**Hand-over note: tabletop gas wok burner for the garden**

I visited a retailer of outdoor kitchens. Their customers want to stir-fry outdoors, but a barbecue's side burner is too weak and a tall restaurant burner won't fit on a table. They want a single-burner gas wok cooker, 4,000 a year.

**Cooking**
- Round-bottomed woks 320 to 400 mm across and 90 to 120 mm deep, and a flat pan with a 350 mm base. A full wok weighs up to 13 kg.
- At least 7 kW at full flame, and 3 kW or less at the lowest.
- The cook stands close in front and mustn't get the hot gas in the face.

**Gas**
- Bottled propane or butane through a 300 mbar regulator. The hose ends in a G3/8 left-hand nut, 24 mm across flats, with an EN 560 nose.
- It must light without matches or batteries, even after a winter in the shed.

**Place**
- It stands in a bay of their kitchen unit: at most 370 mm wide, 430 mm front to back with everything that sticks out except the hose, and 220 mm high.
- One person carries it out and back, so 13 kg at most.
- It stands on wooden tables and mustn't scorch them. Expect breeze and showers.
- Attended outdoor use only. It needs approval to EN 497.

**Money**
- Works cost about 110 euros, with no more than 60,000 euros of tooling. The buyer would rather pay for good cooking parts than for tools.

**Our shop and suppliers**
- In house we have machining, laser cutting, punching, pressing, folding, welding, powder coating, plastics moulding and assembly. Regular suppliers cover iron and aluminium foundry work, die casting, forging, enamelling, plating, tube work, springs, rubber, ceramics and approved gas fittings.

**Design reasoning**

The brief sets three things against each other: a strong flame, a low box and a wooden table. I take 8 kW as the nominal input. A 13 kg wok weighs 128 N, and I design for 150 N. With about 5 kg of support under it, the top of the body carries 200 N.

**A long burner in a short box**

A burner that draws its own air needs a jet, a mixing tube and a chamber to slow the mixture. My drum is 130 mm across, and the tube and air chamber run out to 147 mm from its axis. The jet holder reaches 165 mm, and the pipe's bend 209 mm.

Standing the tube upright under the drum is the simplest casting. But tube, holder and pipe then need about 145 mm below the drum, and drum and support another 135 mm. That makes 280 mm, and the bay allows 220. Laid flat and square to a wall, the pipe would need 209 mm from the centre, and even a body 370 mm wide has only about 181 mm inside. So the tube points at the front left corner. In a body 330 mm wide the rounded corner is 211 mm away at that height, which leaves 2 mm beyond the pipe.

The jet is 0.82 mm. With a discharge coefficient of 0.85, propane leaves at √(2 × 30,000 / 1.88) = 179 m/s. Through 0.528 mm² that is 0.080 l/s, or 7.6 kW at 95 MJ/m³.

The flame needs many small ports, because large ones let it strike back at low flame. I use 333 ports of 2 mm in nine clusters, 1,046 mm² in all. Drilling them in iron would mean 1.3 million holes a year, so they are punched in a separate plate of 1.5 mm ferritic stainless 430, screwed to the drum. At 400 °C on a drum at 250 °C the plate outgrows the iron by about 0.1 mm at each screw, and the holes allow 0.5 mm.

**Wind and air**

A cast bowl surrounds the drum. Thirty notches at its foot let secondary air in, and two arches in the housing, front and rear, feed them from below. A disc on the mixing tube stands behind the bowl's gateway and screens the primary air windows from the flame.

**What the wok stands on**

The support is one iron casting with ribs at 24 mm pitch, enamelled. Building it from bars would mean welding over twenty ribs on each of 4,000 supports. The ribs run left and right, so the hot gas leaves sideways, and a baffle closes the front. Most ribs end on a circle of 132 mm radius, where woks rest. Four pips, 5 mm high, carry the flat pan.

If the support were turned round, the baffle would face away from the cook. A peg at the rear therefore drops into a slot in the shield below. In any other position it props the casting up by 20 mm, which nobody can miss.

**Keeping 350 °C off the paint**

I expect the support to reach about 350 °C. A cast body would stand that, but with 4 mm walls it weighs about 3 kg more than 1 mm sheet and takes the cooker to nearly 15 kg. So the housing is DC01 sheet with heat-resisting powder good for 250 °C, and the heat has to be kept out of it.

The support's weight rests only on four pads 2 mm high. They stand on a 0.8 mm stainless upper shield, which lies on 2 mm glass-fibre tape round the corners of the housing's flanges. Each pad carries 50 N, 3.4 mm inside the wall. If only the pad's own 12 mm of flange worked, that would be 50 × 3.4 / (12 × 1² / 6) = 85 MPa. DC01 may yield from 140 MPa, and if the casting rocks on two pads the same sum gives 170 MPa. How much more of the flange shares the load has to be worked out before release, and the flange stiffened if that is too little. The shield's collar turns down to a ledge on the bowl's rim, which keeps flue gas out of the housing.

Burner, bowl and electrode sit on a carrier of 2 mm stainless 430, whose four arms are screwed to brackets on the walls. Slots in the arms allow for growth and for scatter in the welding. A galvanised lower shield hangs under the carrier, 28 mm above the table, and one of its tall walls screens the valve from the bowl.

**Gas line and lighting**

I buy the valve with its piezo igniter, so there is no battery. It is pushed, then turned 90 degrees to full flame and on to 180 for low, so the burner always lights on a strong flame. The spark jumps about 3 mm between two needles over a cluster.

The inlet is turned brass, keyed in the rear wall and backed by a 3 mm plate. A bought corrugated connector joins it to the valve and takes up misalignment. A bent copper pipe goes on to the jet. The ends of both tubes are M12 × 1 flare joints, metal on metal.

**Making 4,000 a year**

The tooling limit rules out large press tools. Support, bowl and burner body are sand cast, with draft and even walls, the burner body round a core. The housing is turret punched, folded, rolled at the corners, welded and then coated. Shields and carrier start as laser blanks, and only the upper shield needs a simple press tool. The carrier and foot brackets, 16,000 of each a year, are worth small stamping tools. The knob gets a small mould in PA6-GF30. Valve, jet, electrode, connector, nuts, feet, tape and screws are bought.

**Assembly**

The brackets are welded in and the housing is coated. Feet, data plate and warning plate follow. The gas pipe is tightened on the valve in the vice, and both go in from below; then come connector and inlet. Burner, electrode and bowl are built up on the carrier, where the spark gap can be checked. That unit is lowered in, the pipe is joined, and the line is leak tested. The air sleeve is set while it can still be reached. Lower shield, tape, upper shield and knob close the job, and the user sets the support on.

**Check against the brief**

- Size: met. 330 of 370 mm wide, 196 of 220 mm high, and 382 of 430 mm deep over knob and inlet. These two stand out of the 330 mm body and need care in packing.
- Mass: met, about 11.7 kg of the 13 kg allowed.
- Woks and pan: they fit. The wok's bottom hangs between about 20 mm (320 × 120) and 49 mm (400 × 90) above the ports. Clean burning under the first is to be tested. A flat pan with a base under about 270 mm drops into the opening, so the plate on the cooker's front and the instructions rule out flat pans smaller than your 350 mm.
- 13 kg wok: to be tested. On a level table each foot carries (115 + 150) / 4 = 66 N. If it rocks on two feet, each carries 132 N, half as much again as a foot for 9 kg, or 88 N, may bear. So the feet are rated for 15 kg, or 147 N, each, which also covers the 139 N they would carry with the cooker at its full 13 kg. The four pads that bear the support stand only 108 mm before and behind the middle, so a hand leaning on the front edge acts outside them. With nothing under that edge, about 140 N would tip the empty support until its skirt met the shield, and its rear edge would rise 13 mm. So four more pads, 1.5 mm high, hang 0.5 mm clear of the shield under the front and rear edges. They normally touch nothing, and they hold that rise to about 3 mm.
- Full flame: not shown yet. I calculate 7.3 to 8.2 kW on propane over the likely range of jet discharge; butane gives more. The low end clears your 7 kW by only 4%, so the heat input has to be measured on propane, and the jet bored larger if it falls short.
- Low flame: estimated at 2.4 kW, to be tested. The valve's metering groove is 0.5 mm wide and needs clean gas.
- Hose connection: met. The inlet has a G3/8 left-hand thread, 16.66 mm across, and a 45° cone for the EN 560 nose.
- Lighting without matches or battery: met by the piezo. Lighting after damp storage is to be tested.
- Hot gas kept from the cook, breeze and showers: to be tested.
- Wooden table: to be tested. The housing's rim may reach 110 to 130 °C, too hot to touch, and the bare iron above it gets far hotter, so a stainless plate, riveted to the front beside the knob, warns of both.
- EN 497: missed, and to be tested once the valve is changed. There is no flame failure device. If the flame blows out, gas flows until the cook shuts it off. In a breeze the cook may not notice, so the valve must be one that shuts by itself when a thermocouple at the burner cools. Its price, its room in the housing and the thermocouple's place by the ports have to be worked out, and I will raise it early with the approval body.
- Cost: not costed. Sand casting, punched ports, laser blanks and bought gas parts serve it. Still to be added up are the works cost, with the new valve, against your 110 euros, and the patterns, mould and press tools against your 60,000.

The model that follows doesn't have this valve yet, and that holds up its release. The change may add 1.3 kg at most, to stay within your 13 kg.

design.py (build123d, millimetres) builds the pieces and their assembly, and ends with product, the parts list, where each made piece names the folder of its shop programs. Its other words: bodies: what moves as one, the first standing still; joins: how the copies of a body hold; joints: a tree, each at 0 in the pose drawn; holds_by: the pair that keeps a setting, or hand, or load; lifts_off: kept on by its weight, or free to be pulled out; flexible: thin and springy; stops: copies that meet at the end of a range; cables: drawn only; order: each copy with the way it comes from, and how far; show: about six seconds of the product at work; set: formed after fitting; comes_out: pulls right out; along: threaded on before the wire is fixed; carries: the load of its use; yearly: how many are made in a year; spec: the ratings, loads, sizes and flows of such a product. Part 1 of 2:

FILE: design.py
"""Outdoor gas wok burner, 8 kW on propane or butane at 300 mbar."""

from math import atan2, cos, degrees, radians, sin, sqrt, tan

from build123d import *


# Housing
WIDTH = 330
BASE_Z, RIM_Z = 7, 141
LEAN = 2.5
CORNER_R = 40
SHEET = 1
FLANGE_BEND = 2  # inside radius; the lip stops at the rolled corners
FLANGE_HALF, FLANGE_IN = 115, 142  # under the shield
RELIEF_W, RELIEF_DEEP = 2, 4.5  # bend reliefs at the flanges' ends
SEAM = 0.3  # the gap that the rear wall's butt weld fills
ARCH_HALF, ARCH_H, ARCH_R, ARCH_SLOPE = 124, 30, 16, 10
HEM_HALF, HEM_L, HEM_BEND = 80, 6, 0.5  # the arches are hemmed where the hands lift
SLOT_L, SLOT_W, SLOT_AT = 26, 8, 149
LUG_SIDES = (0, 90, 270)  # front, right and left
DECK_SCREW_X, DECK_SCREW_AT = 90, 147.5
DECK_HOLE = 4  # takes up the scatter of the welded housing
KNOB_X, KNOB_UP = 80, 83
SEAT_D, SEAT_H = 58, 3  # behind the knob
SPINDLE_HOLE = 12
DIAL_R, DOT_D, DOT_DEEP = 37, 3, 0.5
DIAL_DOTS = (0, 90, 180)  # off, full flame, low flame
DASH_TURNS, DASH, DASH_DEEP = range(105, 166, 12), (6, 1.5), 0.2  # the arc between them is dashed
INLET_X, INLET_UP, INLET_PLAY = -95, 66, 0.4  # seen from the rear
BACKING, BACKING_T, BACKING_R = 50, 3, 5  # this plate takes the spanner's torque and the hose's pull
LABEL_X, LABEL_UP, LABEL_L, LABEL_W, LABEL_T = 62, 85, 90, 56, 0.5  # data plate at the rear, warning plate at the front
LABEL_R, LABEL_PITCH = 4, (76, 42)
RIVET_D, RIVET_HOLE, RIVET_BALL, RIVET_CROWN = 3, 3.3, 2.8, 1.8  # the hole has room for the coat

# Screws (ISO 7045) and their holes
M3, M4 = 3, 4
PITCH = {M3: 0.5, M4: 0.7}
CLEAR = {M3: 3.4, M4: 4.5}
SHORT, LONG = 6, 8
PAN_HEAD = {M3: (5.6, 2.4), M4: (8, 3.1)}
CLINCH_HOLE, CLINCH_SHANK = {M3: 4.2, M4: 5.4}, 0.9
CLINCH_BODY = {M3: (6.3, 1.5), M4: (7.9, 2)}
TAP_DEEP = {M3: 6, M4: 7.5}
DRILL_DEEP = {M3: 7.5, M4: 9.5}

# Brackets and feet
BRACKET_T, BRACKET_W, BRACKET_H, BRACKET_BEND = 1.5, 30, 22, 1.5
BRACKET_IN, BRACKET_SCREW_AT, BRACKET_R = 124, 130, 3
JIG_D, JIG_AT = 4, 14  # hole for the welding jig
GUSSET_T, GUSSET_W, WELD_GAP = 2.5, 25, 0.05
FOOT_AT, FOOT_TURN = 26, 25  # from the corner's centre
FOOT_D, FOOT_TIP_D, FOOT_H = 20, 17, 10
FOOT_HOLE, FOOT_SINK, FOOT_SEAT, FOOT_WASHER = 4.3, 9, 2.8, 10.6

# Upper shield and its spacers
SHIELD_T, SHIELD_HALF, SHIELD_R = 0.8, 157.5, 38.5
WELL_R, WELL_DEEP, WELL_BEND, LEDGE_R = 123, 9, 2.5, 118
NOTCH_L, NOTCH_AT = 28, 144.5
SPACER_T, SPACER_W, SPACER_END = 2, 15, 20  # insulating tape between shield and housing
PEG_SLOT = (22, 10)  # for the support's rear peg

# Wok support
SUPPORT_HALF, SUPPORT_R, SUPPORT_H, SUPPORT_EDGE = 158.5, 39, 45, 3
SKIRT, DRAFT = 5, 2  # the underside is hollow
DISH_LOW, DISH_HIGH, DISH_HALF, DISH_T = 19, 42, 175, 5.5
OPENING_R, OPENING_EDGE, THROAT_R, THROAT_DROP, THROAT_T = 119, 3, 116, 7, 4
RIBS, RIB_PITCH, RIB_TOP, RIB_DRAFT, RIB_SLOPE = 12, 24, 4, 4, 10
RIB_CIRCLE, FRONT_RIB_X, REAR_RIB_X = 132, 80, 47
RIM_T, RIM_WRAP, BAFFLE_BEND = 5.5, 32, 10
ROOT_R, EDGE_R = 2.5, 1.5
PIP_AT, PIP_L, PIP_H = 108, 6, 5
LUG_L, LUG_T, LUG_H = 12, 4, 8
PAD_AT, PAD_L, PAD_W, PAD_H = 108, 12, 3.5, 2  # four pads leave an air gap under the hot skirt
CATCH_H = 1.5  # four shorter pads at front and rear touch only when a hand leans on the edge
PEG_AT, PEG_L, PEG_T, PEG_H = 135, 14, 4, 22  # at the rear; unless the baffle faces the cook, it misses its slot and props the support up
LIFT = 131

# Carrier
CARRIER_Z, CARRIER_T, CARRIER_R = 56, 2, 104
ARM_W, ARM_END, ARM_R = 36, 136, 6
ARM_SLOT = (7, 5)  # takes up the scatter of the brackets and the growth in the heat

# Lower shield, which guards the table and the valve
TRAY_Z, TRAY_T, TRAY_BEND, TRAY_R = 28, 0.8, 1, 4
TRAY_FLOOR, TRAY_SIDE, TRAY_HALF, TRAY_WALL_W, TRAY_SLOPE = 106, 118, 108, 116, 80
TRAY_WALLS = {45: 95, 135: 95, 225: 18, 315: 95}  # direction: length; low under the venturi
TAB_ROOT, TAB_AT, TAB_END, TAB_W, TAB_SCREW_AT = 73, 77, 97, 20, 89

# Combustion bowl
BOWL_T, BOWL_EDGE = 4, 1
BOWL_FOOT_R, BOWL_WAIST_R, BOWL_WAIST_Z, BOWL_TOP_R = 97, 110, 38, 117.5
VENTS, VENT_W, VENT_H, VENT_R = 32, 13, 16, 4.5
BOWL_SCREW_AT, BOWL_BOSS_D = 112, 10
GATEWAY_W, GATEWAY_H, GATEWAY_R = 37, 41, 16  # for the venturi

# Burner, about the venturi's axis: the jet draws air through the windows, and the mixture leaves by nine clusters of ports
BURNER_TURN = 225
DRUM_R, DRUM_TOP, DRUM_BOTTOM, DRUM_EDGE, CAST = 65, 25, -19, 8, 4.5
MOUTH_R, MOUTH_H = 55, 11
DRAIN_D = 2  # lets rain out of the drum, and is no wider than a port
POST_R, POST_D, POST_H, POST_TURNS = 40, 11, 3, (60, 180, 300)
VENTURI = ((52, 14), (102, 9), (122, 13.5))  # x and bore radius
DISC_X, DISC_HUB, DISC_RIM, DISC_R = 120.5, 7, 4, 27
CHAMBER_R, CHAMBER_END, END_WALL = 18, 147, 8
WINDOW_X, WINDOW_L, WINDOW_W = 134, 10, 16
SLEEVE_T, SLEEVE_L, SLEEVE_PLAY, SLEEVE_GAP = 0.6, 15, 0.3, 20
SLEEVE_TURN, SLEEVE_WINDOW = 40, 54  # from open to nearly shut, where the slot's end meets the screw
SLEEVE_CUTS = ((90, SLEEVE_WINDOW, WINDOW_L), (270, SLEEVE_WINDOW, WINDOW_L), (180 - SLEEVE_TURN / 2, SLEEVE_TURN + 10, CLEAR[M3]))  # middle, span and length: air windows, screw slot
PLATE_T, PLATE_R, PLATE_SCREW_R = 1.5, 64, 59.5
PLATE_HOLE = 4  # the ferritic plate outgrows the iron by 0.1 at each screw, and slides there
CLUSTER_R, CLUSTER_D, CLUSTER_H, CLUSTER_TURN = 42.5, 28, 1, 22.5
PORT_D, PORT_PITCH = 2, 3.8

# Electrode
ELECTRODE_R, ELECTRODE_TURN, ELECTRODE_SCREW = 79, 25, 16
CERAMIC_D, CERAMIC_UP, CERAMIC_DOWN, ELECTRODE_T = 7, 34, 11, 1.2
NEEDLE_D, NEEDLE_OVER, NEEDLE_TIP, NEEDLE_REACH = 2, 9, 5.5, 33
EARTH_AT, EARTH_HOOK, SPARK_GAP = 9, 5, 3  # the earth needle runs beside the live one, and hooks toward its tip
TERMINAL_D, TERMINAL_L = 4, 9  # three spark gaps from all metal

# Gas line: 45 degree flare unions M12x1 for tube 6 x 1
UNION_D, UNION_PITCH, UNION_L = 12, 1, 11
TUBE_D, BORE, TUBE_BEND = 6, 4, 10
PIPE_END = 31  # straight at each end, for the nut and the flaring clamp
NOSE_TIP_R, NOSE_R, NOSE_L = 2.3, 4.75, 3.5
FLARE_R, FLARE_T = 4, 1.1
NUT_AF, NUT_BACK, NUT_FRONT = 15, 5, 10
UNDERCUT_L, UNDERCUT_DEEP = 2, 0.8
HOLDER_AF, HOLDER_HEX = 16, 5
JET_D, JET_PITCH, JET_DEEP, JET_AF, JET_HEX, JET_NOSE, JET_FEED, JET_BORE = 6, 0.75, 4.5, 7, 2.5, 1, 3, 0.82
JET_TAP, JET_DRILL = 6, 8
HOSE_THREAD, HOSE_PITCH, HOSE_L = 16.66, 1.337, 15  # G3/8 left-hand, for the hose's nut
HOSE_CONE_D, HOSE_CONE, HOSE_BORE, HOSE_UNDERCUT = 12, 45, 6, 3  # EN 560 seat, 45 degrees included
INLET_AF, INLET_HEX, INLET_NOSE = 22, 8, 24
KEY_D, KEY_AF, KEY_L = 16, 12.4, 3.6  # two flats keep the inlet from turning in wall and plate
LOCKNUT_AF, LOCKNUT_T = 18, 6
FLEX_D, FLEX_BEND, FLEX_STUB = 9, 25, 7
FLEX_X, FLEX_JOG, FLEX_Z = 144, 40, 43  # it passes under the carrier

# Valve: its spring, locking pin and igniter hammer are inside the unit
VALVE_D, VALVE_L, VALVE_PLATE, VALVE_SCREWS = 26, 36, 8, 35
VALVE_IN, VALVE_OUT, VALVE_NOSE, OUTLET_TURN = 18, 27, 30, 225
VALVE_AF = 14  # a second spanner holds the valve here while its nuts are tightened
PLUG_D, PLUG_Z, PLUG_L = 12, 4, 20
GROOVE_W, GROOVE_DEEP = 0.5, (2.5, 1, 0.1)  # metering groove, 0, 45 and 90 degrees from the main port: it feeds the flame unbroken from full to low
PIEZO, PIEZO_AT = (60, 12, 14), (4, 22, -14)
SPINDLE_D, SPINDLE_FLAT, SPINDLE_OUT = 8, 6.5, 29.5  # D spindle of 8, 6.5 across the flat
PUSH, VALVE_TURN = 3, 90

# Knob
KNOB_D, KNOB_L, KNOB_EDGE, KNOB_WALL, KNOB_GAP, KNOB_DRAFT = 58, 27, 2.5, 2.5, 5, 1
INDEX_W, INDEX_DEEP, INDEX_END = 4, 0.8, 3
HUB_D, HUB_Z, HUB_PLAY, WEB_T = 12, 9, 0.08, 1.4
JAW_L, JAW_SLIT, JAW_LAND, JAW_GRIP = 9, 1.6, 2.5, 0.04  # only the tips of four jaws grip the spindle; the hub's closed end slides on and drives it
CLIP_D, CLIP_L, CLIP_T, CLIP_GAP = 11.4, 5, 0.8, 1.5  # free size of the spring ring round the jaws

# Levels and planes that follow from the sizes
UP = (Align.CENTER, Align.CENTER, Align.MIN)
DOWN = (Align.CENTER, Align.CENTER, Align.MAX)
SIDES = (0, 90, 180, 270)
FRONT = Plane((0, -WIDTH / 2, BASE_Z), x_dir=(1, 0, 0), z_dir=(0, -cos(radians(LEAN)), sin(radians(LEAN))))
REAR = Plane(Rot(0, 0, 180) * FRONT.location)
SHIELD_Z = RIM_Z + SPACER_T
DECK_Z = SHIELD_Z + SHIELD_T
SUPPORT_Z = DECK_Z + PAD_H
THROAT_FOOT = THROAT_R + (EDGE_R + THROAT_DROP) * tan(radians(DRAFT))
CARRIER_TOP = CARRIER_Z + CARRIER_T
BOWL_H = SHIELD_Z - WELL_DEEP - CARRIER_TOP  # the shield's ledge lies on the bowl's rim, and shuts the flue gas out of the housing
BURNER_Z = CARRIER_TOP + POST_H - DRUM_BOTTOM
PORT_Z = BURNER_Z + DRUM_TOP + PLATE_T + CLUSTER_H
HOLDER_NOSE = HOLDER_HEX + UNDERCUT_L + UNION_L
BURNER = Pos(0, 0, BURNER_Z) * Rot(0, 0, BURNER_TURN)
SLEEVE = BURNER * Pos(WINDOW_X, 0, -SLEEVE_PLAY) * Rot(0, 90, 0)
HOLDER = BURNER * Pos(CHAMBER_END, 0, 0) * Rot(0, 90, 0)
ELECTRODE = Pos(0, 0, CARRIER_TOP) * Rot(0, 0, ELECTRODE_TURN) * Pos(ELECTRODE_R, 0, 0)
VALVE = FRONT.location * Pos(KNOB_X, KNOB_UP, SEAT_H - SHEET)
INLET = REAR.location * Pos(INLET_X, INLET_UP, 0) * Rot(180, 0, 0)
VALVE_PORTS = [Rot(0, 0, turn) * Pos(VALVE_NOSE, 0, -depth) * Rot(0, 90, 0) for turn, depth in ((0, VALVE_IN), (OUTLET_TURN, VALVE_OUT))]
UNIONS = (INLET * Pos(0, 0, INLET_NOSE), *(VALVE * port for port in VALVE_PORTS), HOLDER * Pos(0, 0, HOLDER_NOSE))
DECK_SCREWS = [Rot(0, 0, side) * Pos(x, -DECK_SCREW_AT) for side in SIDES for x in (-DECK_SCREW_X, DECK_SCREW_X)]
CARRIER_THREADS = [*(Rot(0, 0, side) * Pos(TAB_SCREW_AT, 0) for side in SIDES), Pos(0, 0, -CARRIER_TOP) * ELECTRODE * Pos(0, ELECTRODE_SCREW)]
POSTS = [Rot(0, 0, turn) * Pos(POST_R, 0) for turn in POST_TURNS]
FOOT_CORNER = WIDTH / 2 - CORNER_R - (FOOT_H + GUSSET_T - BASE_Z) * tan(radians(LEAN))
CLUSTERS = [Pos(0, 0), *(Pos(place.position) for place in PolarLocations(CLUSTER_R, 8, CLUSTER_TURN))]
PORTS = [Pos(0, 0), *(Pos(place.position) for ring in (1, 2, 3) for place in PolarLocations(ring * PORT_PITCH, 6 * ring))]


def slope(angle):
    return tan(radians(angle))


def on_wall(z, depth):
    """The point (y, z) that lies so deep behind the face of the front wall."""
    return -WIDTH / 2 + (z - BASE_Z) * slope(LEAN) + depth / cos(radians(LEAN)), z


def four(radius, z=0):
    return [Rot(0, 0, side) * Pos(radius, 0, z) for side in SIDES]


def at(place, z=0):
    """The point z along a place's own axis."""
    return (place * Pos(0, 0, z)).position


def turned(*profile, plane=Plane.XZ, axis=Axis.Z):
    with BuildPart() as body:
        with BuildSketch(plane):
            with BuildLine():
                Polyline(*profile, close=True)
            make_face()
        revolve(axis=axis)
    return body.part


def tapered_block(half, radius, z0, z1, lean=LEAN):
    with BuildPart() as block:
        with BuildSketch(Plane.XY.offset(z0)):
            Rectangle(2 * half, 2 * half)
        extrude(amount=z1 - z0, taper=lean)
        fillet(block.edges().group_by(Axis.Z)[1], radius)
    return block.part


def bent_strip(path, radius, thickness, width, corner=0, tips=(-1,)):
    """A strip across x, whose mid-line runs through the points (y, z); its tips have round corners."""
    with BuildPart() as strip:
        with BuildLine(Plane.YZ) as line:
            FilletPolyline(*path, radius=radius + thickness / 2)
        with BuildSketch(Plane(line.line @ 0, x_dir=(1, 0, 0), z_dir=line.line % 0)):
            Rectangle(width, thickness)
        sweep()
        if corner:
            fillet([strip.edges().sort_by_distance((x, *path[tip]))[0] for tip in tips for x in (-width / 2, width / 2)], corner)
    return strip.part


def tapped_hole(size):
    """A blind hole under z = 0, with the drill's point."""
    core = (size - PITCH[size]) / 2
    return turned((0, 0), (size / 2, 0), (size / 2, -TAP_DEEP[size]), (core, -TAP_DEEP[size]), (core, -DRILL_DEEP[size]), (0, -DRILL_DEEP[size] - 0.6 * core))


def emboss(top, height, thickness):
    """The outer and inner cones of a round boss pressed up from a sheet whose top is z = 0."""
    outer = turned((0, 0), (top / 2 + height, 0), (top / 2, height), (0, height))
    return outer, outer.moved(Pos(0, 0, -thickness))


def arch():
    with BuildSketch() as opening:
        Trapezoid(2 * ARCH_HALF, ARCH_H, 90 - ARCH_SLOPE, align=(Align.CENTER, Align.MIN))
        fillet(opening.vertices().group_by(Axis.Y)[-1], ARCH_R)
        Rectangle(2 * ARCH_HALF, 2 * SHEET, align=(Align.CENTER, Align.MAX))
    return opening.sketch


def hem():
    """Folds inward from the top of the front arch."""
    outer = HEM_BEND + SHEET
    with BuildPart() as fold:
        with BuildSketch(Plane.YZ), Locations((ARCH_H, -outer)):
            Circle(outer)
            Circle(HEM_BEND, mode=Mode.SUBTRACT)
            Rectangle(2 * outer, 2 * outer, align=(Align.MIN, Align.CENTER), mode=Mode.SUBTRACT)
            with Locations((0, -outer)):
                Rectangle(HEM_L, SHEET, align=Align.MIN)
        extrude(amount=HEM_HALF, both=True)
    return fold.part


def key_section(play=0):
    with BuildSketch() as section:
        Circle((KEY_D + play) / 2)
        Rectangle(2 * KEY_D, KEY_AF + play, mode=Mode.INTERSECT)
    return section.sketch


def make_housing():
    middle, root = RIM_Z - SHEET / 2, RIM_Z - RELIEF_DEEP
    flange = bent_strip([on_wall(root - SHEET, SHEET / 2), on_wall(middle, SHEET / 2), (-FLANGE_IN, middle)], FLANGE_BEND, SHEET, 2 * FLANGE_HALF)
    seat, hollow = emboss(SEAT_D, SEAT_H, SHEET)
    with BuildPart() as housing:
        add(tapered_block(WIDTH / 2, CORNER_R, BASE_Z, RIM_Z))
        add(tapered_block(-on_wall(BASE_Z, SHEET)[0], CORNER_R - SHEET, BASE_Z, RIM_Z), mode=Mode.SUBTRACT)
        with Locations([Rot(0, 0, side) * Pos(0, 0, root) for side in SIDES[:2]]):
            Box(2 * (FLANGE_HALF + RELIEF_W), WIDTH, RELIEF_DEEP, align=UP, mode=Mode.SUBTRACT)
        with Locations(four(0)):
            add(flange)
        with BuildSketch(FRONT, REAR):
            add(arch())
        extrude(amount=2 * SHEET, both=True, mode=Mode.SUBTRACT)
        with Locations(FRONT, REAR):
            add(hem())
        with Locations((0, WIDTH / 2, 0)):
            Box(SEAM, WIDTH, 2 * RIM_Z, align=UP, mode=Mode.SUBTRACT)
        # Flanges: slots for the support's lugs, holes for the shield's nuts
        with BuildSketch(Plane.XY.offset(RIM_Z)):
            with Locations([Rot(0, 0, side) * Pos(0, -SLOT_AT) for side in LUG_SIDES]):
                SlotOverall(SLOT_L, SLOT_W)
            with Locations(DECK_SCREWS):
                Circle(CLINCH_HOLE[M3] / 2)
        extrude(amount=-2 * SHEET, mode=Mode.SUBTRACT)
        # Knob seat and dial
        dial = FRONT.location * Pos(KNOB_X, KNOB_UP)
        add(seat.moved(dial))
        add(hollow.moved(dial), mode=Mode.SUBTRACT)
        with BuildSketch(dial):
            Circle(SPINDLE_HOLE / 2)
            with GridLocations(VALVE_SCREWS, 0, 2, 1):
                Circle(CLEAR[M4] / 2)
        extrude(amount=SEAT_H, mode=Mode.SUBTRACT)
        with Locations([dial * Rot(0, 0, turn) * Pos(DIAL_R, 0) for turn in DIAL_DOTS]):
            Cylinder(DOT_D / 2, SHEET + DOT_DEEP, align=DOWN)
            Cylinder(DOT_D / 2, DOT_DEEP, align=DOWN, mode=Mode.SUBTRACT)
        with BuildSketch(dial):
            with Locations([Rot(0, 0, turn) * Pos(DIAL_R, 0) for turn in DASH_TURNS]):
                Rectangle(*DASH, rotation=90)
        extrude(amount=-DASH_DEEP, mode=Mode.SUBTRACT)
        # Front: warning plate
        with BuildSketch(FRONT):
            with Locations((-LABEL_X, LABEL_UP)), GridLocations(*LABEL_PITCH, 2, 2):
                Circle(RIVET_HOLE / 2)
        extrude(amount=-2 * SHEET, mode=Mode.SUBTRACT)
        # Rear: inlet and data plate
        with BuildSketch(REAR):
            with Locations((INLET_X, INLET_UP)):
                add(key_section(INLET_PLAY))
            with Locations((LABEL_X, LABEL_UP)), GridLocations(*LABEL_PITCH, 2, 2):
                Circle(RIVET_HOLE / 2)
        extrude(amount=-2 * SHEET, mode=Mode.SUBTRACT)
    return housing.part


def backing_outline():
    with BuildSketch() as outline:
        RectangleRounded(BACKING, BACKING, BACKING_R)
        add(key_section(INLET_PLAY), mode=Mode.SUBTRACT)
    return outline.sketch


def make_inlet_plate():
    with BuildPart() as plate:
        extrude(backing_outline(), BACKING_T)
    return plate.part


def bracket_path():
    """Mid-line of shelf and leg, from the middle of the screw hole on the shelf's face."""
    shelf, depth = CARRIER_Z - BRACKET_T / 2, SHEET + BRACKET_T / 2
    return [(y + BRACKET_SCREW_AT, z - CARRIER_Z) for y, z in ((-BRACKET_IN, shelf), on_wall(shelf, depth), on_wall(shelf + BRACKET_H, depth))]


def make_carrier_bracket():
    with BuildPart() as bracket:
        add(bent_strip(bracket_path(), BRACKET_BEND, BRACKET_T, BRACKET_W, BRACKET_R, (0, -1)))
        Hole(CLINCH_HOLE[M4] / 2)
        with Locations((0, -JIG_AT)):
            Hole(JIG_D / 2)
    return bracket.part


def gusset_outline():
    with BuildSketch() as outline:
        with Locations((FOOT_AT / 2, 0)):
            SlotCenterToCenter(FOOT_AT, GUSSET_W)
        with Locations((-FOOT_AT, 0)):
            Circle(CORNER_R - SHEET - WELD_GAP, mode=Mode.INTERSECT)
        fillet(outline.vertices().group_by(Axis.X)[-1], 1)
    return outline.sketch


def make_foot_bracket():
    with BuildPart() as gusset:
        with BuildSketch():
            add(gusset_outline())
            Circle(CLINCH_HOLE[M4] / 2, mode=Mode.SUBTRACT)
        extrude(amount=GUSSET_T)
    return gusset.part


def label_outline():
    with BuildSketch() as outline:
        RectangleRounded(LABEL_L, LABEL_W, LABEL_R)
        with GridLocations(*LABEL_PITCH, 2, 2):
            Circle(RIVET_HOLE / 2, mode=Mode.SUBTRACT)
    return outline.sketch


def make_data_plate():
    with BuildPart() as plate:
        extrude(label_outline(), LABEL_T)
    return plate.part


def make_warning_plate():
    return make_data_plate()  # the same blank with other words


def make_spacer():
    with BuildPart() as spacer:
        with BuildSketch():
            RectangleRounded(2 * SHIELD_HALF, 2 * SHIELD_HALF, SHIELD_R)
            offset(amount=-SPACER_W, mode=Mode.SUBTRACT)
            with Locations((SPACER_END, SPACER_END)):
                Rectangle(WIDTH, WIDTH, align=Align.MIN, mode=Mode.INTERSECT)
            with Locations(DECK_SCREWS):
                Circle(DECK_HOLE / 2, mode=Mode.SUBTRACT)
        extrude(amount=SPACER_T)
    return spacer.part

def shield_outline():
    with BuildSketch() as outline:
        RectangleRounded(2 * SHIELD_HALF, 2 * SHIELD_HALF, SHIELD_R)
        with Locations([Rot(0, 0, side) * Pos(0, -SHIELD_HALF) for side in LUG_SIDES]):
            RectangleRounded(NOTCH_L, 2 * (SHIELD_HALF - NOTCH_AT), SHIELD_T, mode=Mode.SUBTRACT)
        with Locations((0, PEG_AT)):
            SlotOverall(*PEG_SLOT, mode=Mode.SUBTRACT)
        with Locations(DECK_SCREWS):
            Circle(DECK_HOLE / 2, mode=Mode.SUBTRACT)
    return outline.sketch


def well(under):
    """All that lies over the face which is so far under the shield's top."""
    top, floor, wall = SHIELD_T - under, SHIELD_T - under - WELL_DEEP, WELL_R + under
    with BuildPart() as room:
        with BuildSketch(Plane.XZ) as section:
            Polygon((0, floor), (wall, floor), (wall, top), (WIDTH, top), (WIDTH, 2 * WELL_DEEP), (0, 2 * WELL_DEEP), align=None)
            fillet(section.vertices().sort_by_distance((wall, floor))[0], WELL_BEND + under)
            fillet(section.vertices().sort_by_distance((wall, top))[0], WELL_BEND + SHIELD_T - under)
        revolve(axis=Axis.Z)
    return room.part

def make_upper_shield():
    with BuildPart() as shield:
        extrude(shield_outline(), WELL_DEEP + SHIELD_T, both=True)
        add(well(SHIELD_T), mode=Mode.INTERSECT)
        add(well(0), mode=Mode.SUBTRACT)
        Hole(LEDGE_R)
    return shield.part


def dish(drop=0):
    """The funnel from the round opening up to the square skirt."""
    side = degrees(atan2(DISH_HALF - SUPPORT_R, DISH_HALF))
    with BuildPart() as funnel:
        with BuildSketch(Plane.XY.offset(DISH_LOW - drop)):
            with BuildLine():
                for turn in SIDES:
                    CenterArc((0, 0), OPENING_R, turn - side, 2 * side)
                    CenterArc((0, 0), OPENING_R, turn + side, 90 - 2 * side)
            make_face()
        with BuildSketch(Plane.XY.offset(DISH_HIGH - drop)):
            RectangleRounded(2 * DISH_HALF, 2 * DISH_HALF, SUPPORT_R)
        loft(ruled=True)
    return funnel.part


def rib(length, thickness, height):
    """Hangs from its top edge at z = 0 and runs along +x, with draft and round edges."""
    side, end = height * slope(RIB_DRAFT), height * slope(RIB_SLOPE)
    with BuildPart() as blade:
        with BuildSketch():
            Rectangle(length, thickness, align=(Align.MIN, Align.CENTER))
        with BuildSketch(Plane.XY.offset(-height)), Locations((-end, 0)):
            Rectangle(length + 2 * end, thickness + 2 * side, align=(Align.MIN, Align.CENTER))
        loft(ruled=True)
        fillet(blade.edges().filter_by_position(Axis.Z, 1 - height, 0), EDGE_R)
    return blade.part


def rim(height):
    """The raised edge at front and rear; it straddles the skirt's face and wraps round the corners."""
    centre = SUPPORT_HALF - SUPPORT_H * slope(LEAN) - SUPPORT_R
    with BuildPart() as ridge:
        with BuildSketch():
            with BuildLine() as way:
                CenterArc((centre, centre), SUPPORT_R, 90 - RIM_WRAP, RIM_WRAP)
                Line((centre, centre + SUPPORT_R), (-centre, centre + SUPPORT_R))
                CenterArc((-centre, centre), SUPPORT_R, 90, RIM_WRAP)
                offset(amount=RIM_T)
            make_face()
        extrude(amount=height, dir=(0, 0, -1), taper=-RIB_DRAFT)
        fillet(ridge.edges().group_by(Axis.Z)[-1], EDGE_R)
    return ridge.part


def baffle(x, y, height):
    """Two ribs at y, joined from -x to x by a wall round the front of the opening."""
    foot = RIB_TOP / 2 + height * slope(RIB_DRAFT)
    with BuildPart() as wall:
        with BuildLine() as way:
            Line((-SUPPORT_HALF, y), (-x, y))
            ThreePointArc((-x, y), (0, -RIB_CIRCLE), (x, y))
            Line((x, y), (SUPPORT_HALF, y))
            fillet(way.vertices().sort_by(Axis.X)[1:3], BAFFLE_BEND)
        with BuildSketch(Plane.YZ.offset(-SUPPORT_HALF)) as section:
            Polygon((y - foot, -height), (y + foot, -height), (y + RIB_TOP / 2, 0), (y - RIB_TOP / 2, 0), align=None)
            fillet(section.vertices().group_by(Axis.Y)[-1], EDGE_R)
        sweep()
        ends = wall.faces().filter_by(Axis.X)
        fillet(ends.edges().filter_by_position(Axis.Z, 1 - height, 0), 1)
    return wall.part


def throat(wall):
    """The bore is narrowest at the mould's parting, and draws both ways from there."""
    waist = [] if wall else [(THROAT_R, EDGE_R)]
    return turned((0, -THROAT_DROP), (THROAT_FOOT + wall, -THROAT_DROP), *waist, (OPENING_R + wall, DISH_LOW), (0, DISH_LOW))


def support_hollow():
    """The room under the dish, between skirt and throat."""
    with BuildPart() as hollow:
        add(tapered_block(SUPPORT_HALF - SKIRT, SUPPORT_R - SKIRT, 0, DISH_HIGH - DISH_T))
        add([dish(DISH_T), throat(THROAT_T)], mode=Mode.SUBTRACT)
        walls = [face for face in hollow.faces() if face.bounding_box().min.Z < 1]
        fillet([edge for face in walls for edge in face.edges() if edge.bounding_box().min.Z > 1], ROOT_R)
    return hollow.part


def lug():
    """A pad inside the skirt, with a tongue that stands in the housing's slot."""
    inner, top = SLOT_AT - LUG_T / 2, DISH_LOW + 2 * SKIRT
    with BuildPart() as pad:
        with Locations((0, -SLOT_AT)):
            add(tongue(LUG_L, LUG_T, LUG_H))
        with BuildSketch(), Locations((0, EDGE_R / 2 - inner)):
            RectangleRounded(LUG_L + EDGE_R, 2 * LUG_T, EDGE_R, align=(Align.CENTER, Align.MAX))
        extrude(amount=top, taper=-DRAFT / 2)
    return pad.part


def tongue(length, thickness, below, above=0):
    """Stands out under the skirt, and is rooted so far above its edge."""
    with BuildPart() as blade:
        with BuildSketch(Plane.XY.offset(-below)):
            SlotOverall(length, thickness)
        extrude(amount=below + above, taper=-DRAFT)
    return blade.part


def support_feet():
    """Three lugs, four pads that bear, four that catch, and the rear peg."""
    pads = [Rot(0, 0, side) * Pos(x, SUPPORT_HALF - SKIRT + PAD_W / 2) * tongue(PAD_L, PAD_W, height, EDGE_R) for side, height in zip(SIDES, 2 * (CATCH_H, PAD_H)) for x in (-PAD_AT, PAD_AT)]
    return [*(lug().moved(Rot(0, 0, side)) for side in LUG_SIDES), *pads, Pos(0, PEG_AT) * tongue(PEG_L, PEG_T, PEG_H, DISH_LOW + PEG_T)]


def support_outside():
    """Skirt, dish, ribs, pips and throat, still solid underneath."""
    height = SUPPORT_H - DISH_LOW + ROOT_R
    rows = [RIB_PITCH * (k - (RIBS - 1) / 2) for k in range(RIBS)]
    starts = [FRONT_RIB_X, *(sqrt(RIB_CIRCLE**2 - y**2) for y in rows[1:-1]), REAR_RIB_X]
    ribs = [rib(SUPPORT_HALF - x, RIB_TOP, height).moved(Pos(way * x, y) * Rot(0, 0, 90 - 90 * way)) for x, y in zip(starts, rows) if y != rows[1] for way in (1, -1)]
    rims = [rim(height / 2).moved(Rot(0, 0, side)) for side in (0, 180)]
    with BuildPart() as outside:
        add(tapered_block(SUPPORT_HALF, SUPPORT_R, 0, SUPPORT_H + 0.2))
        fillet(outside.edges().group_by(Axis.Z)[-1], SUPPORT_EDGE)
        fillet(outside.edges().group_by(Axis.Z)[0], EDGE_R)
    with BuildPart() as pip:
        with BuildSketch(Plane.XY.offset(-EDGE_R)):
            SlotOverall(PIP_L, RIB_TOP)
        extrude(amount=PIP_H + EDGE_R, taper=DRAFT)
        fillet(pip.edges().group_by(Axis.Z)[-1], 1)
    with BuildPart() as support:
        Box(2 * WIDTH, 2 * WIDTH, DISH_HIGH, align=UP)
        add(dish(), mode=Mode.SUBTRACT)
        with Locations((0, 0, SUPPORT_H)):
            add([*ribs, *rims, baffle(starts[1], rows[1], height)])
        fillet(support.edges(Select.NEW), ROOT_R)
        add(outside, mode=Mode.INTERSECT)
        add([pip.part.moved(Pos(x, y, SUPPORT_H)) for x in (-PIP_AT, PIP_AT) for y in (rows[1], rows[-2])])
        add(split(throat(THROAT_T), Plane.XY, Keep.BOTTOM, Mode.PRIVATE))
        add(throat(0), mode=Mode.SUBTRACT)
        fillet(support.edges().filter_by_position(Axis.Z, DISH_LOW - 0.01, DISH_LOW + 0.01), OPENING_EDGE)
    return support.part


def make_wok_support():
    with BuildPart() as support:
        add(support_outside())
        add(support_hollow(), mode=Mode.SUBTRACT)
        add(support_feet())
    return support.part


def carrier_outline():
    with BuildSketch() as outline:
        Circle(CARRIER_R)
        Rectangle(2 * ARM_END, ARM_W)
        Rectangle(ARM_W, 2 * ARM_END)
        fillet([corner for corner in outline.vertices() if corner.X and corner.Y], ARM_R)
        with Locations(four(BRACKET_SCREW_AT)):
            SlotOverall(*ARM_SLOT, mode=Mode.SUBTRACT)
        with Locations(four(BOWL_SCREW_AT) + [Rot(0, 0, BURNER_TURN) * post for post in POSTS]):
            Circle(CLEAR[M4] / 2, mode=Mode.SUBTRACT)
        with Locations(Pos(0, 0, -CARRIER_TOP) * ELECTRODE):
            Circle(CERAMIC_D / 2 + 0.5, mode=Mode.SUBTRACT)
    return outline.sketch


def make_carrier():
    with BuildPart() as carrier:
        extrude(carrier_outline(), CARRIER_T)
        with Locations(CARRIER_THREADS):
            Hole(M4 / 2)
    return carrier.part


def tray_floor():
    with BuildSketch() as floor:
        Rectangle(2 * TRAY_FLOOR, 2 * TRAY_FLOOR, rotation=45)
        Rectangle(2 * TRAY_SIDE, 2 * TRAY_SIDE, mode=Mode.INTERSECT)
        with Locations(four(TRAY_SIDE)):
            Rectangle(2 * (TRAY_SIDE - TAB_ROOT), TAB_W + 2 * RELIEF_W, mode=Mode.SUBTRACT)
    return floor.sketch


def make_lower_shield():
    middle, top = TRAY_T / 2, CARRIER_Z - TRAY_Z - TRAY_T / 2
    with BuildPart() as tray:
        extrude(tray_floor(), TRAY_T)
        for turn, length in TRAY_WALLS.items():
            tip = Vector(TRAY_HALF, middle) + Vector(length, 0).rotate(Axis.Z, TRAY_SLOPE)
            with Locations(Rot(0, 0, turn - 90)):
                add(bent_strip([(TRAY_FLOOR, middle), (TRAY_HALF, middle), (tip.X, tip.Y)], TRAY_BEND, TRAY_T, TRAY_WALL_W, TRAY_R))
        with Locations(four(0)):
            add(bent_strip([(TAB_ROOT, middle), (TAB_AT, middle), (TAB_AT, top), (TAB_END, top)], TRAY_BEND, TRAY_T, TAB_W, TRAY_R))
        with Locations(four(TAB_SCREW_AT, top)):
            Hole(CLEAR[M4] / 2, TRAY_T)
    return tray.part


def bowl_cone(wall):
    return turned((0, 0), (BOWL_FOOT_R + wall, 0), (BOWL_WAIST_R + wall, BOWL_WAIST_Z), (BOWL_TOP_R + wall, BOWL_H), (0, BOWL_H))


def archway(width, height, radius):
    """Cuts a notch with draft through the bowl's wall at +x."""
    with BuildPart() as notch:
        with BuildSketch(Plane.YZ.offset(CARRIER_R - 2 * SKIRT - BOWL_T)) as section:
            Trapezoid(width, height, 90 - RIB_DRAFT, align=(Align.CENTER, Align.MIN))
            fillet(section.vertices().group_by(Axis.Y)[-1], radius)
        extrude(amount=8 * BOWL_T)
    return notch.part


def bowl_outside():
    vents = [360 / VENTS * (k + 0.5) for k in range(VENTS)]
    with BuildPart() as boss:
        with BuildSketch(), Locations((BOWL_SCREW_AT, 0)):
            Circle(BOWL_BOSS_D / 2)
            Rectangle(BOWL_SCREW_AT - BOWL_FOOT_R + BOWL_T, BOWL_BOSS_D, align=(Align.MAX, Align.CENTER))
        extrude(amount=BOWL_H - BOWL_T, taper=-1.5)
    with BuildPart() as bowl:
        add(bowl_cone(BOWL_T))
        with Locations([Rot(0, 0, turn) for turn in vents if abs(turn - BURNER_TURN) > 360 / VENTS]):
            add(archway(VENT_W, VENT_H, VENT_R), mode=Mode.SUBTRACT)
        with Locations(Rot(0, 0, BURNER_TURN)):
            add(archway(GATEWAY_W, GATEWAY_H, GATEWAY_R), mode=Mode.SUBTRACT)
        with Locations(four(0)):
            add(boss)
        fillet(bowl.edges().group_by(Axis.Z)[-1], BOWL_EDGE)
    return bowl.part


def make_bowl():
    with BuildPart() as bowl:
        add(bowl_outside())
        add(bowl_cone(0), mode=Mode.SUBTRACT)
        with Locations([place * Rot(180, 0, 0) for place in four(BOWL_SCREW_AT)]):
            add(tapped_hole(M4), mode=Mode.SUBTRACT)
    return bowl.part


def burner_outside(stock=0):
    """Drum, venturi, disc and air chamber, with stock on the machined faces."""
    top, (drum, neck, _) = DRUM_TOP + stock, VENTURI
    hub, rim = DISC_HUB / 2, DISC_RIM / 2
    with BuildPart() as body:
        add(turned((0, DRUM_BOTTOM), (DRUM_R + DRUM_BOTTOM * slope(DRAFT), DRUM_BOTTOM), (DRUM_R, 0), (DRUM_R - top * slope(DRAFT), top), (0, top)))
        fillet(body.edges().group_by(Axis.Z)[0], DRUM_EDGE)
        add(turned((drum[0], 0), (drum[0], drum[1] + CAST), (neck[0], neck[1] + CAST), (DISC_X - hub, CHAMBER_R - 1), (DISC_X - rim, DISC_R), (DISC_X + rim, DISC_R),
                   (DISC_X + hub, CHAMBER_R), (CHAMBER_END + stock, CHAMBER_R), (CHAMBER_END + 1.5 * stock, 0), plane=Plane.XY, axis=Axis.X))
        fillet(body.edges(Select.NEW), ROOT_R)
        fillet([edge for edge in body.edges() if abs(abs(edge.center().X - DISC_X) - hub) < 0.01], ROOT_R)
        with Locations([post * Pos(0, 0, DRUM_BOTTOM) for post in POSTS]):
            Cone(POST_D / 2 - 0.5, POST_D / 2, POST_H + stock, align=DOWN)
    return body.part


def burner_inside(beyond=0):
    """The way of the gas; beyond runs it out past the rim and the air windows."""
    floor, shoulder, wall = DRUM_BOTTOM + CAST, DRUM_TOP - MOUTH_H, DRUM_R - CAST - 0.5
    with BuildPart() as room:
        add(turned((0, floor), (wall, floor), (wall, shoulder - SKIRT), (MOUTH_R, shoulder), (MOUTH_R, DRUM_TOP + beyond), (0, DRUM_TOP + beyond)))
        fillet(room.edges().group_by(Axis.Z)[0], DRUM_EDGE - CAST)
        with Locations([post * Pos(0, 0, floor) for post in POSTS]):
            Cone(POST_D / 2, POST_D / 2 - 1, CAST + 0.5, align=UP, mode=Mode.SUBTRACT)
        add(turned((VENTURI[0][0], 0), *VENTURI, (CHAMBER_END - END_WALL, VENTURI[-1][1]), (CHAMBER_END - END_WALL, 0), plane=Plane.XY, axis=Axis.X))
        with BuildSketch(Plane.XZ), Locations((WINDOW_X, 0)):
            SlotOverall(WINDOW_W, WINDOW_L, rotation=90)
        extrude(amount=CHAMBER_R + beyond, both=True)
    return room.part


def make_burner_body():
    with BuildPart() as body:
        add(burner_outside())
        add(burner_inside(1), mode=Mode.SUBTRACT)
        with Locations(four(PLATE_SCREW_R, DRUM_TOP)):
            add(tapped_hole(M3), mode=Mode.SUBTRACT)
        with Locations([post * Pos(0, 0, DRUM_BOTTOM - POST_H) * Rot(180, 0, 0) for post in POSTS]):
            add(tapped_hole(M4), mode=Mode.SUBTRACT)
        with Locations(Pos(CHAMBER_END, 0, 0) * Rot(0, 90, 0)):
            Hole(UNION_D / 2, END_WALL + 1)
        with Locations((WINDOW_X, 0, CHAMBER_R)):
            Hole(M3 / 2, 2 * CAST)
        Hole(DRAIN_D / 2)
    return body.part


def make_port_plate():
    dome, hollow = emboss(CLUSTER_D, CLUSTER_H, PLATE_T)
    with BuildPart() as plate:
        Cylinder(PLATE_R, PLATE_T, align=DOWN)
        with Locations(CLUSTERS):
            add(dome)
            add(hollow, mode=Mode.SUBTRACT)
        with BuildSketch():
            with Locations(CLUSTERS), Locations(PORTS):
                Circle(PORT_D / 2)
            with Locations(four(PLATE_SCREW_R)):
                Circle(PLATE_HOLE / 2)
        extrude(amount=2 * PLATE_T, both=True, mode=Mode.SUBTRACT)
    return plate.part


def make_air_sleeve():
    inside = CHAMBER_R + SLEEVE_PLAY
    with BuildPart() as sleeve:
        for middle, span, length, mode in [(180, 360 - SLEEVE_GAP, SLEEVE_L, Mode.ADD), *((*cut, Mode.SUBTRACT) for cut in SLEEVE_CUTS)]:
            with BuildSketch(Plane.XZ.rotated((0, 0, middle - span / 2))), Locations((inside + SLEEVE_T / 2, 0)):
                Rectangle(SLEEVE_T * (1 if mode == Mode.ADD else 2), length)
            revolve(axis=Axis.Z, revolution_arc=span, mode=mode)
    return sleeve.part


def union_end(tip):
    """Profile of a male flare union along +z, from its thread to the tip of its cone."""
    r, lead = UNION_D / 2, UNION_D / 2 - NOSE_R
    return [(r, tip - NOSE_L - lead), (NOSE_R, tip - NOSE_L), (NOSE_R, tip - NOSE_R + NOSE_TIP_R), (NOSE_TIP_R, tip)]


def undercut(r, z, way, length=UNDERCUT_L, deep=UNDERCUT_DEEP):
    """Profile of a thread's relief, from the shoulder at z."""
    return [(r - deep, z), (r - deep, z + way * length), (r, z + way * length)]


def hexagon(across_flats, z0, z1):
    """With its corners turned off at both ends."""
    r, corner = across_flats / 2, across_flats * 0.6
    with BuildPart() as bar:
        with BuildSketch(Plane.XY.offset(z0)):
            RegularPolygon(r, 6, major_radius=False)
        extrude(amount=z1 - z0)
        add(turned((0, z0), (r, z0), (corner, z0 + (corner - r) / 2), (corner, z1 - (corner - r) / 2), (r, z1), (0, z1)), mode=Mode.INTERSECT)
    return bar.part


def holder_ends():
    """Both ends' profiles, from the hexagon outward."""
    r = UNION_D / 2
    return undercut(r, HOLDER_HEX, 1) + union_end(HOLDER_NOSE), undercut(r, 0, -1) + [(r, UNDERCUT_DEEP - END_WALL), (r - UNDERCUT_DEEP, -END_WALL)]


def make_jet_holder():
    nose, spigot = holder_ends()
    core = (JET_D - JET_PITCH) / 2
    with BuildPart() as holder:
        add(hexagon(HOLDER_AF, 0, HOLDER_HEX))
        add(turned((0, -END_WALL), *spigot[::-1], *nose, (0, HOLDER_NOSE)))
        Hole(BORE / 2)
        with Locations((0, 0, -END_WALL)):
            add(turned((0, 0), (JET_D / 2, 0), (JET_D / 2, JET_TAP), (core, JET_TAP), (core, JET_DRILL), (0, JET_DRILL + 0.6 * core)), mode=Mode.SUBTRACT)
    return holder.part


def inlet_ends():
    """Both ends' profiles, from the hexagon outward."""
    r, end = HOSE_THREAD / 2, -INLET_HEX - HOSE_L
    return undercut(UNION_D / 2, KEY_L, 1) + union_end(INLET_NOSE), undercut(r, -INLET_HEX, -1, HOSE_UNDERCUT, 1) + [(r, end + 1), (r - 1, end)]


def make_inlet():
    nose, tail = inlet_ends()
    end, cone = -INLET_HEX - HOSE_L, (HOSE_CONE_D - HOSE_BORE) / 2 / slope(HOSE_CONE / 2)
    with BuildPart() as inlet:
        add(hexagon(INLET_AF, -INLET_HEX, 0))
        add(turned((0, end), *tail[::-1], *nose, (0, INLET_NOSE)))
        extrude(key_section(), KEY_L)
        Hole(BORE / 2)
        add(turned((0, end), (HOSE_CONE_D / 2, end), (HOSE_BORE / 2, end + cone), (HOSE_BORE / 2, 0), (0, 0.3 * HOSE_BORE)), mode=Mode.SUBTRACT)  # the hose's nose seals in this cone
    return inlet.part


def tube(points, diameter, bend):
    with BuildPart() as bent:
        with BuildLine() as way:
            FilletPolyline(*points, radius=bend)
        with BuildSketch(Plane(way.line @ 0, z_dir=way.line % 0)):
            Circle(diameter / 2)
            Circle(BORE / 2, mode=Mode.SUBTRACT)
        sweep()
    return bent.part


def flare(stub):
    """A tube's end on a union's cone, whose tip is z = 0."""
    lip = NOSE_TIP_R - FLARE_R
    return turned((BORE / 2, NOSE_TIP_R - BORE / 2), (FLARE_R, lip), (FLARE_R + FLARE_T / 2, lip + FLARE_T / 2), (TUBE_D / 2, NOSE_TIP_R + FLARE_T - TUBE_D / 2), (TUBE_D / 2, stub), (BORE / 2, stub))

def pipe_way(start):
    """Down from the valve's outlet, along the front under the carrier, and up the corner to the jet."""
    low, corner = at(UNIONS[2], PIPE_END + TUBE_BEND * slope((OUTLET_TURN - 180) / 2)), at(UNIONS[3], PIPE_END + TUBE_BEND)
    way = [at(UNIONS[2], start), low, Vector(corner.X, corner.Y, low.Z), corner, at(UNIONS[3], start)]
    return [point - UNIONS[2].position for point in way]


def make_gas_pipe():
    with BuildPart() as pipe:
        add(tube(pipe_way(1), TUBE_D, TUBE_BEND))
        with Locations([Pos(-UNIONS[2].position) * union for union in UNIONS[2:]]):
            add(flare(1))
    return pipe.part


def make_corrugated_tube():  # pliable, and corrugated between its ends
    inlet, valve = at(UNIONS[0], FLEX_STUB), at(UNIONS[1], FLEX_STUB)
    turn = at(UNIONS[0], FLEX_BEND + FLEX_STUB)
    way = [valve, Vector(FLEX_X, valve.Y, valve.Z), Vector(FLEX_X, -FLEX_JOG, FLEX_Z), Vector(FLEX_X, FLEX_JOG, FLEX_Z), turn, inlet]
    with BuildPart() as hose:
        add(tube([point - UNIONS[1].position for point in way], FLEX_D, FLEX_BEND))
        for union in UNIONS[:2]:
            add(flare(FLEX_STUB).moved(Pos(-UNIONS[1].position) * union))
    return hose.part

def make_union_nut():
    hole, seat = TUBE_D / 2 + 0.15, NOSE_TIP_R + FLARE_T
    with BuildPart() as nut:
        add(hexagon(NUT_AF, -NUT_FRONT, NUT_BACK))
        add(turned((0, -NUT_FRONT), (UNION_D / 2, -NUT_FRONT), (UNION_D / 2, seat - UNION_D / 2), (hole, seat - hole), (hole, NUT_BACK), (0, NUT_BACK)), mode=Mode.SUBTRACT)
    return nut.part


def make_locknut():
    with BuildPart() as nut:
        add(hexagon(LOCKNUT_AF, 0, LOCKNUT_T))
        Hole(UNION_D / 2)
    return nut.part


def make_jet():
    top = JET_HEX + JET_NOSE
    with BuildPart() as jet:
        Cylinder(JET_D / 2, JET_DEEP, align=DOWN)
        add(hexagon(JET_AF, 0, JET_HEX))
        with Locations((0, 0, JET_HEX)):
            Cone(0.45 * JET_AF, 0.3 * JET_AF, JET_NOSE, align=UP)
        add(turned((0, -JET_DEEP), (JET_FEED / 2, -JET_DEEP), (JET_FEED / 2, 1), (JET_BORE / 2, 2), (JET_BORE / 2, top), (0, top)), mode=Mode.SUBTRACT)
    return jet.part


def make_valve_body():
    with BuildPart() as body:
        with BuildSketch():
            SlotOverall(VALVE_SCREWS + 10, 10)
        extrude(amount=-VALVE_PLATE)
        Cylinder(VALVE_D / 2, VALVE_L, align=DOWN)
        with Locations(PIEZO_AT):
            Box(*PIEZO)  # hammer and crystal
        with Locations((0, 0, PIEZO_AT[2])):
            Box(PIEZO[2], PIEZO_AT[1], PIEZO[2], align=(Align.CENTER, Align.MIN, Align.CENTER))  # cam housing
        with BuildSketch(*(port * Pos(0, 0, -UNION_L) for port in VALVE_PORTS)):
            RegularPolygon(VALVE_AF / 2, 6, major_radius=False)
        extrude(amount=UNION_L - VALVE_NOSE)
        with Locations(VALVE_PORTS):
            add(turned((0, -VALVE_NOSE), (UNION_D / 2, -VALVE_NOSE), *union_end(0), (0, 0)))
            Cylinder(BORE / 2, VALVE_NOSE, align=DOWN, mode=Mode.SUBTRACT)
        Cylinder(SPINDLE_D / 2 + 0.05, PLUG_Z, align=DOWN, mode=Mode.SUBTRACT)
        with Locations((0, 0, -PLUG_Z)):
            Cylinder(PLUG_D / 2 + 0.02, PLUG_L, align=DOWN, mode=Mode.SUBTRACT)
            Cylinder(BORE, VALVE_OUT + BORE - PLUG_Z, align=DOWN, mode=Mode.SUBTRACT)
        with GridLocations(VALVE_SCREWS, 0, 2, 1):
            Hole(M4 / 2, VALVE_PLATE)
    return body.part


def make_valve_plug():
    with BuildPart() as plug:
        with Locations((0, 0, -PLUG_Z)):
            Cylinder(PLUG_D / 2, PLUG_L, align=DOWN)
            Cylinder(SPINDLE_D / 2 + 0.05, PLUG_Z + PUSH, align=DOWN, mode=Mode.SUBTRACT)
        with Locations((0, 0, BORE / 2 + 0.5 - VALVE_IN)):
            Cylinder(BORE / 2 + 0.5, PLUG_L, align=DOWN, mode=Mode.SUBTRACT)
        with Locations(Pos(0, 0, -VALVE_IN) * Rot(0, 90, 0)):
            Cylinder(BORE / 2, PLUG_D, align=UP, mode=Mode.SUBTRACT)  # main port
        with BuildSketch(Plane.XY.offset(-VALVE_IN)):
            with BuildLine():
                floor = ThreePointArc(*(Vector(PLUG_D / 2 - deep, 0).rotate(Axis.Z, -k * VALVE_TURN / 2) for k, deep in enumerate(GROOVE_DEEP)))
                Polyline(floor @ 0, (PLUG_D, 0), (PLUG_D, -PLUG_D), (0, -PLUG_D), floor @ 1)
            make_face()
        extrude(amount=GROOVE_W / 2, both=True, mode=Mode.SUBTRACT)
    return plug.part


def spindle_section(grip=0):
    with BuildSketch() as section:
        Circle(SPINDLE_D / 2 - grip)
        with Locations((0, SPINDLE_D / 2 - SPINDLE_FLAT + grip)):
            Rectangle(SPINDLE_D, SPINDLE_D, align=(Align.CENTER, Align.MAX), mode=Mode.SUBTRACT)
    return section.sketch


def make_valve_spindle():
    with BuildPart() as spindle:
        with Locations((0, 0, -2 * PLUG_Z)):
            Cylinder(SPINDLE_D / 2, 2 * PLUG_Z + KNOB_GAP + HUB_Z - 1, align=UP)
        extrude(spindle_section(), SPINDLE_OUT)
        chamfer(spindle.edges().group_by(Axis.Z)[-1], 0.5)
    return spindle.part


def knob_outside():
    with BuildPart() as knob:
        Cone(KNOB_D / 2, KNOB_D / 2 - KNOB_L * slope(KNOB_DRAFT), KNOB_L, align=UP)
        fillet(knob.edges().group_by(Axis.Z)[-1], KNOB_EDGE)
        with BuildSketch(Plane.XY.offset(INDEX_END)), Locations((0, KNOB_D / 2 - INDEX_DEEP)):
            RectangleRounded(INDEX_W, INDEX_W, INDEX_DEEP, align=(Align.CENTER, Align.MIN))
        extrude(amount=KNOB_L, taper=-1.5 * KNOB_DRAFT, mode=Mode.SUBTRACT)  # index line
    return knob.part


def knob_inside():
    """The room behind the face, round a slit hub with four webs."""
    inside, deep, draft = KNOB_D / 2 - KNOB_WALL, KNOB_L - KNOB_WALL, 0.8 * KNOB_DRAFT
    with BuildPart() as room:
        Cone(inside, inside - deep * slope(KNOB_DRAFT), deep, align=UP)
        fillet(room.edges().group_by(Axis.Z)[-1], 1)
        with BuildSketch(Plane.XY.offset(HUB_Z)):
            Circle(HUB_D / 2)
        extrude(amount=deep - HUB_Z, taper=-draft, mode=Mode.SUBTRACT)
        with BuildSketch(Plane.XY.offset(HUB_Z + JAW_L)):
            Rectangle(KNOB_D, WEB_T, rotation=45)
            Rectangle(KNOB_D, WEB_T, rotation=-45)
        extrude(amount=deep - HUB_Z - JAW_L, taper=-draft, mode=Mode.SUBTRACT)
        with BuildSketch(Plane.XY.offset(HUB_Z)):
            Rectangle(HUB_D + 1, JAW_SLIT, rotation=45)
            Rectangle(HUB_D + 1, JAW_SLIT, rotation=-45)
        extrude(amount=JAW_L - 0.5, taper=draft)
        with BuildSketch(Plane.XY.offset(deep)):
            add(spindle_section(-HUB_PLAY))
        extrude(amount=HUB_Z + JAW_LAND - deep, taper=-KNOB_DRAFT / 2)
        with BuildSketch(Plane.XY.offset(HUB_Z)):
            add(spindle_section(JAW_GRIP))
        extrude(amount=JAW_LAND)
    return room.part


def make_knob():
    with BuildPart() as knob:
        add(knob_outside())
        add(knob_inside(), mode=Mode.SUBTRACT)
    return knob.part


def make_knob_clip():
    with BuildPart() as clip:
        with BuildSketch():
            Circle(CLIP_D / 2 + CLIP_T)
            Circle(CLIP_D / 2, mode=Mode.SUBTRACT)
            Rectangle(CLIP_GAP, HUB_D, align=(Align.CENTER, Align.MIN), mode=Mode.SUBTRACT)
        extrude(amount=CLIP_L)
    return clip.part


def make_electrode_ceramic():
    r, bore = CERAMIC_D / 2, NEEDLE_D / 2 + 0.02
    return turned((bore, -CERAMIC_DOWN), (r, -CERAMIC_DOWN), (r, ELECTRODE_T), (r + 1.5, ELECTRODE_T), (r + 1.5, ELECTRODE_T + 4), (r, ELECTRODE_T + 4), (r, CERAMIC_UP), (bore, CERAMIC_UP))


def needle(*path):
    with BuildPart() as wire:
        with BuildLine():
            FilletPolyline(*path, radius=NEEDLE_D)
        with BuildSketch(Plane(path[0])):
            Circle(NEEDLE_D / 2)
        sweep()
    return wire.part


def make_electrode_needle():
    ports = PORT_Z - CARRIER_TOP
    with BuildPart() as live:
        add(needle((0, 0, -CERAMIC_DOWN), (0, 0, ports + NEEDLE_OVER), (-NEEDLE_REACH, 0, ports + NEEDLE_TIP)))
        with Locations((0, 0, -CERAMIC_DOWN)):
            Cylinder(TERMINAL_D / 2, TERMINAL_L, align=DOWN)
    return live.part


def make_electrode_bracket():
    ports = PORT_Z - CARRIER_TOP
    with BuildPart() as bracket:
        with BuildSketch():
            with Locations((0, ELECTRODE_SCREW / 2)):
                SlotCenterToCenter(ELECTRODE_SCREW, 12, rotation=90)
            Circle(CERAMIC_D / 2, mode=Mode.SUBTRACT)
            with Locations((0, ELECTRODE_SCREW)):
                Circle(CLEAR[M4] / 2, mode=Mode.SUBTRACT)
        extrude(amount=ELECTRODE_T)
        add(needle((0, EARTH_AT, 0), (0, EARTH_AT, ports + NEEDLE_OVER), (EARTH_HOOK - NEEDLE_REACH, EARTH_AT, ports + NEEDLE_TIP), (-NEEDLE_REACH, SPARK_GAP + NEEDLE_D, ports + NEEDLE_TIP)))
    return bracket.part


def make_foot_washer():
    return turned((FOOT_HOLE / 2, -FOOT_SEAT), (FOOT_WASHER / 2, -FOOT_SEAT), (FOOT_WASHER / 2, 1 - FOOT_SEAT), (FOOT_HOLE / 2, 1 - FOOT_SEAT))


def make_foot():
    with BuildPart() as foot:
        Cone(FOOT_TIP_D / 2, FOOT_D / 2, FOOT_H, align=DOWN)
        fillet(foot.edges().group_by(Axis.Z)[0], 1)
        Hole(FOOT_HOLE / 2)
        with Locations((0, 0, -FOOT_SEAT)):
            Cylinder(FOOT_SINK / 2, FOOT_H, align=DOWN, mode=Mode.SUBTRACT)
        add(make_foot_washer(), mode=Mode.SUBTRACT)
    return foot.part


def make_screw(size, length):
    head, high = PAN_HEAD[size]
    with BuildPart() as screw:
        Cylinder(head / 2, high, align=UP)
        fillet(screw.edges().group_by(Axis.Z)[-1], high / 2)
        Cylinder(size / 2, length, align=DOWN)
        chamfer(screw.edges().group_by(Axis.Z)[0], PITCH[size] * 0.7)
        with Locations(Pos(0, 0, high), Pos(0, 0, high) * Rot(0, 0, 90)):
            Box(size, size / 4, high / 2, align=DOWN, mode=Mode.SUBTRACT)
    return screw.part
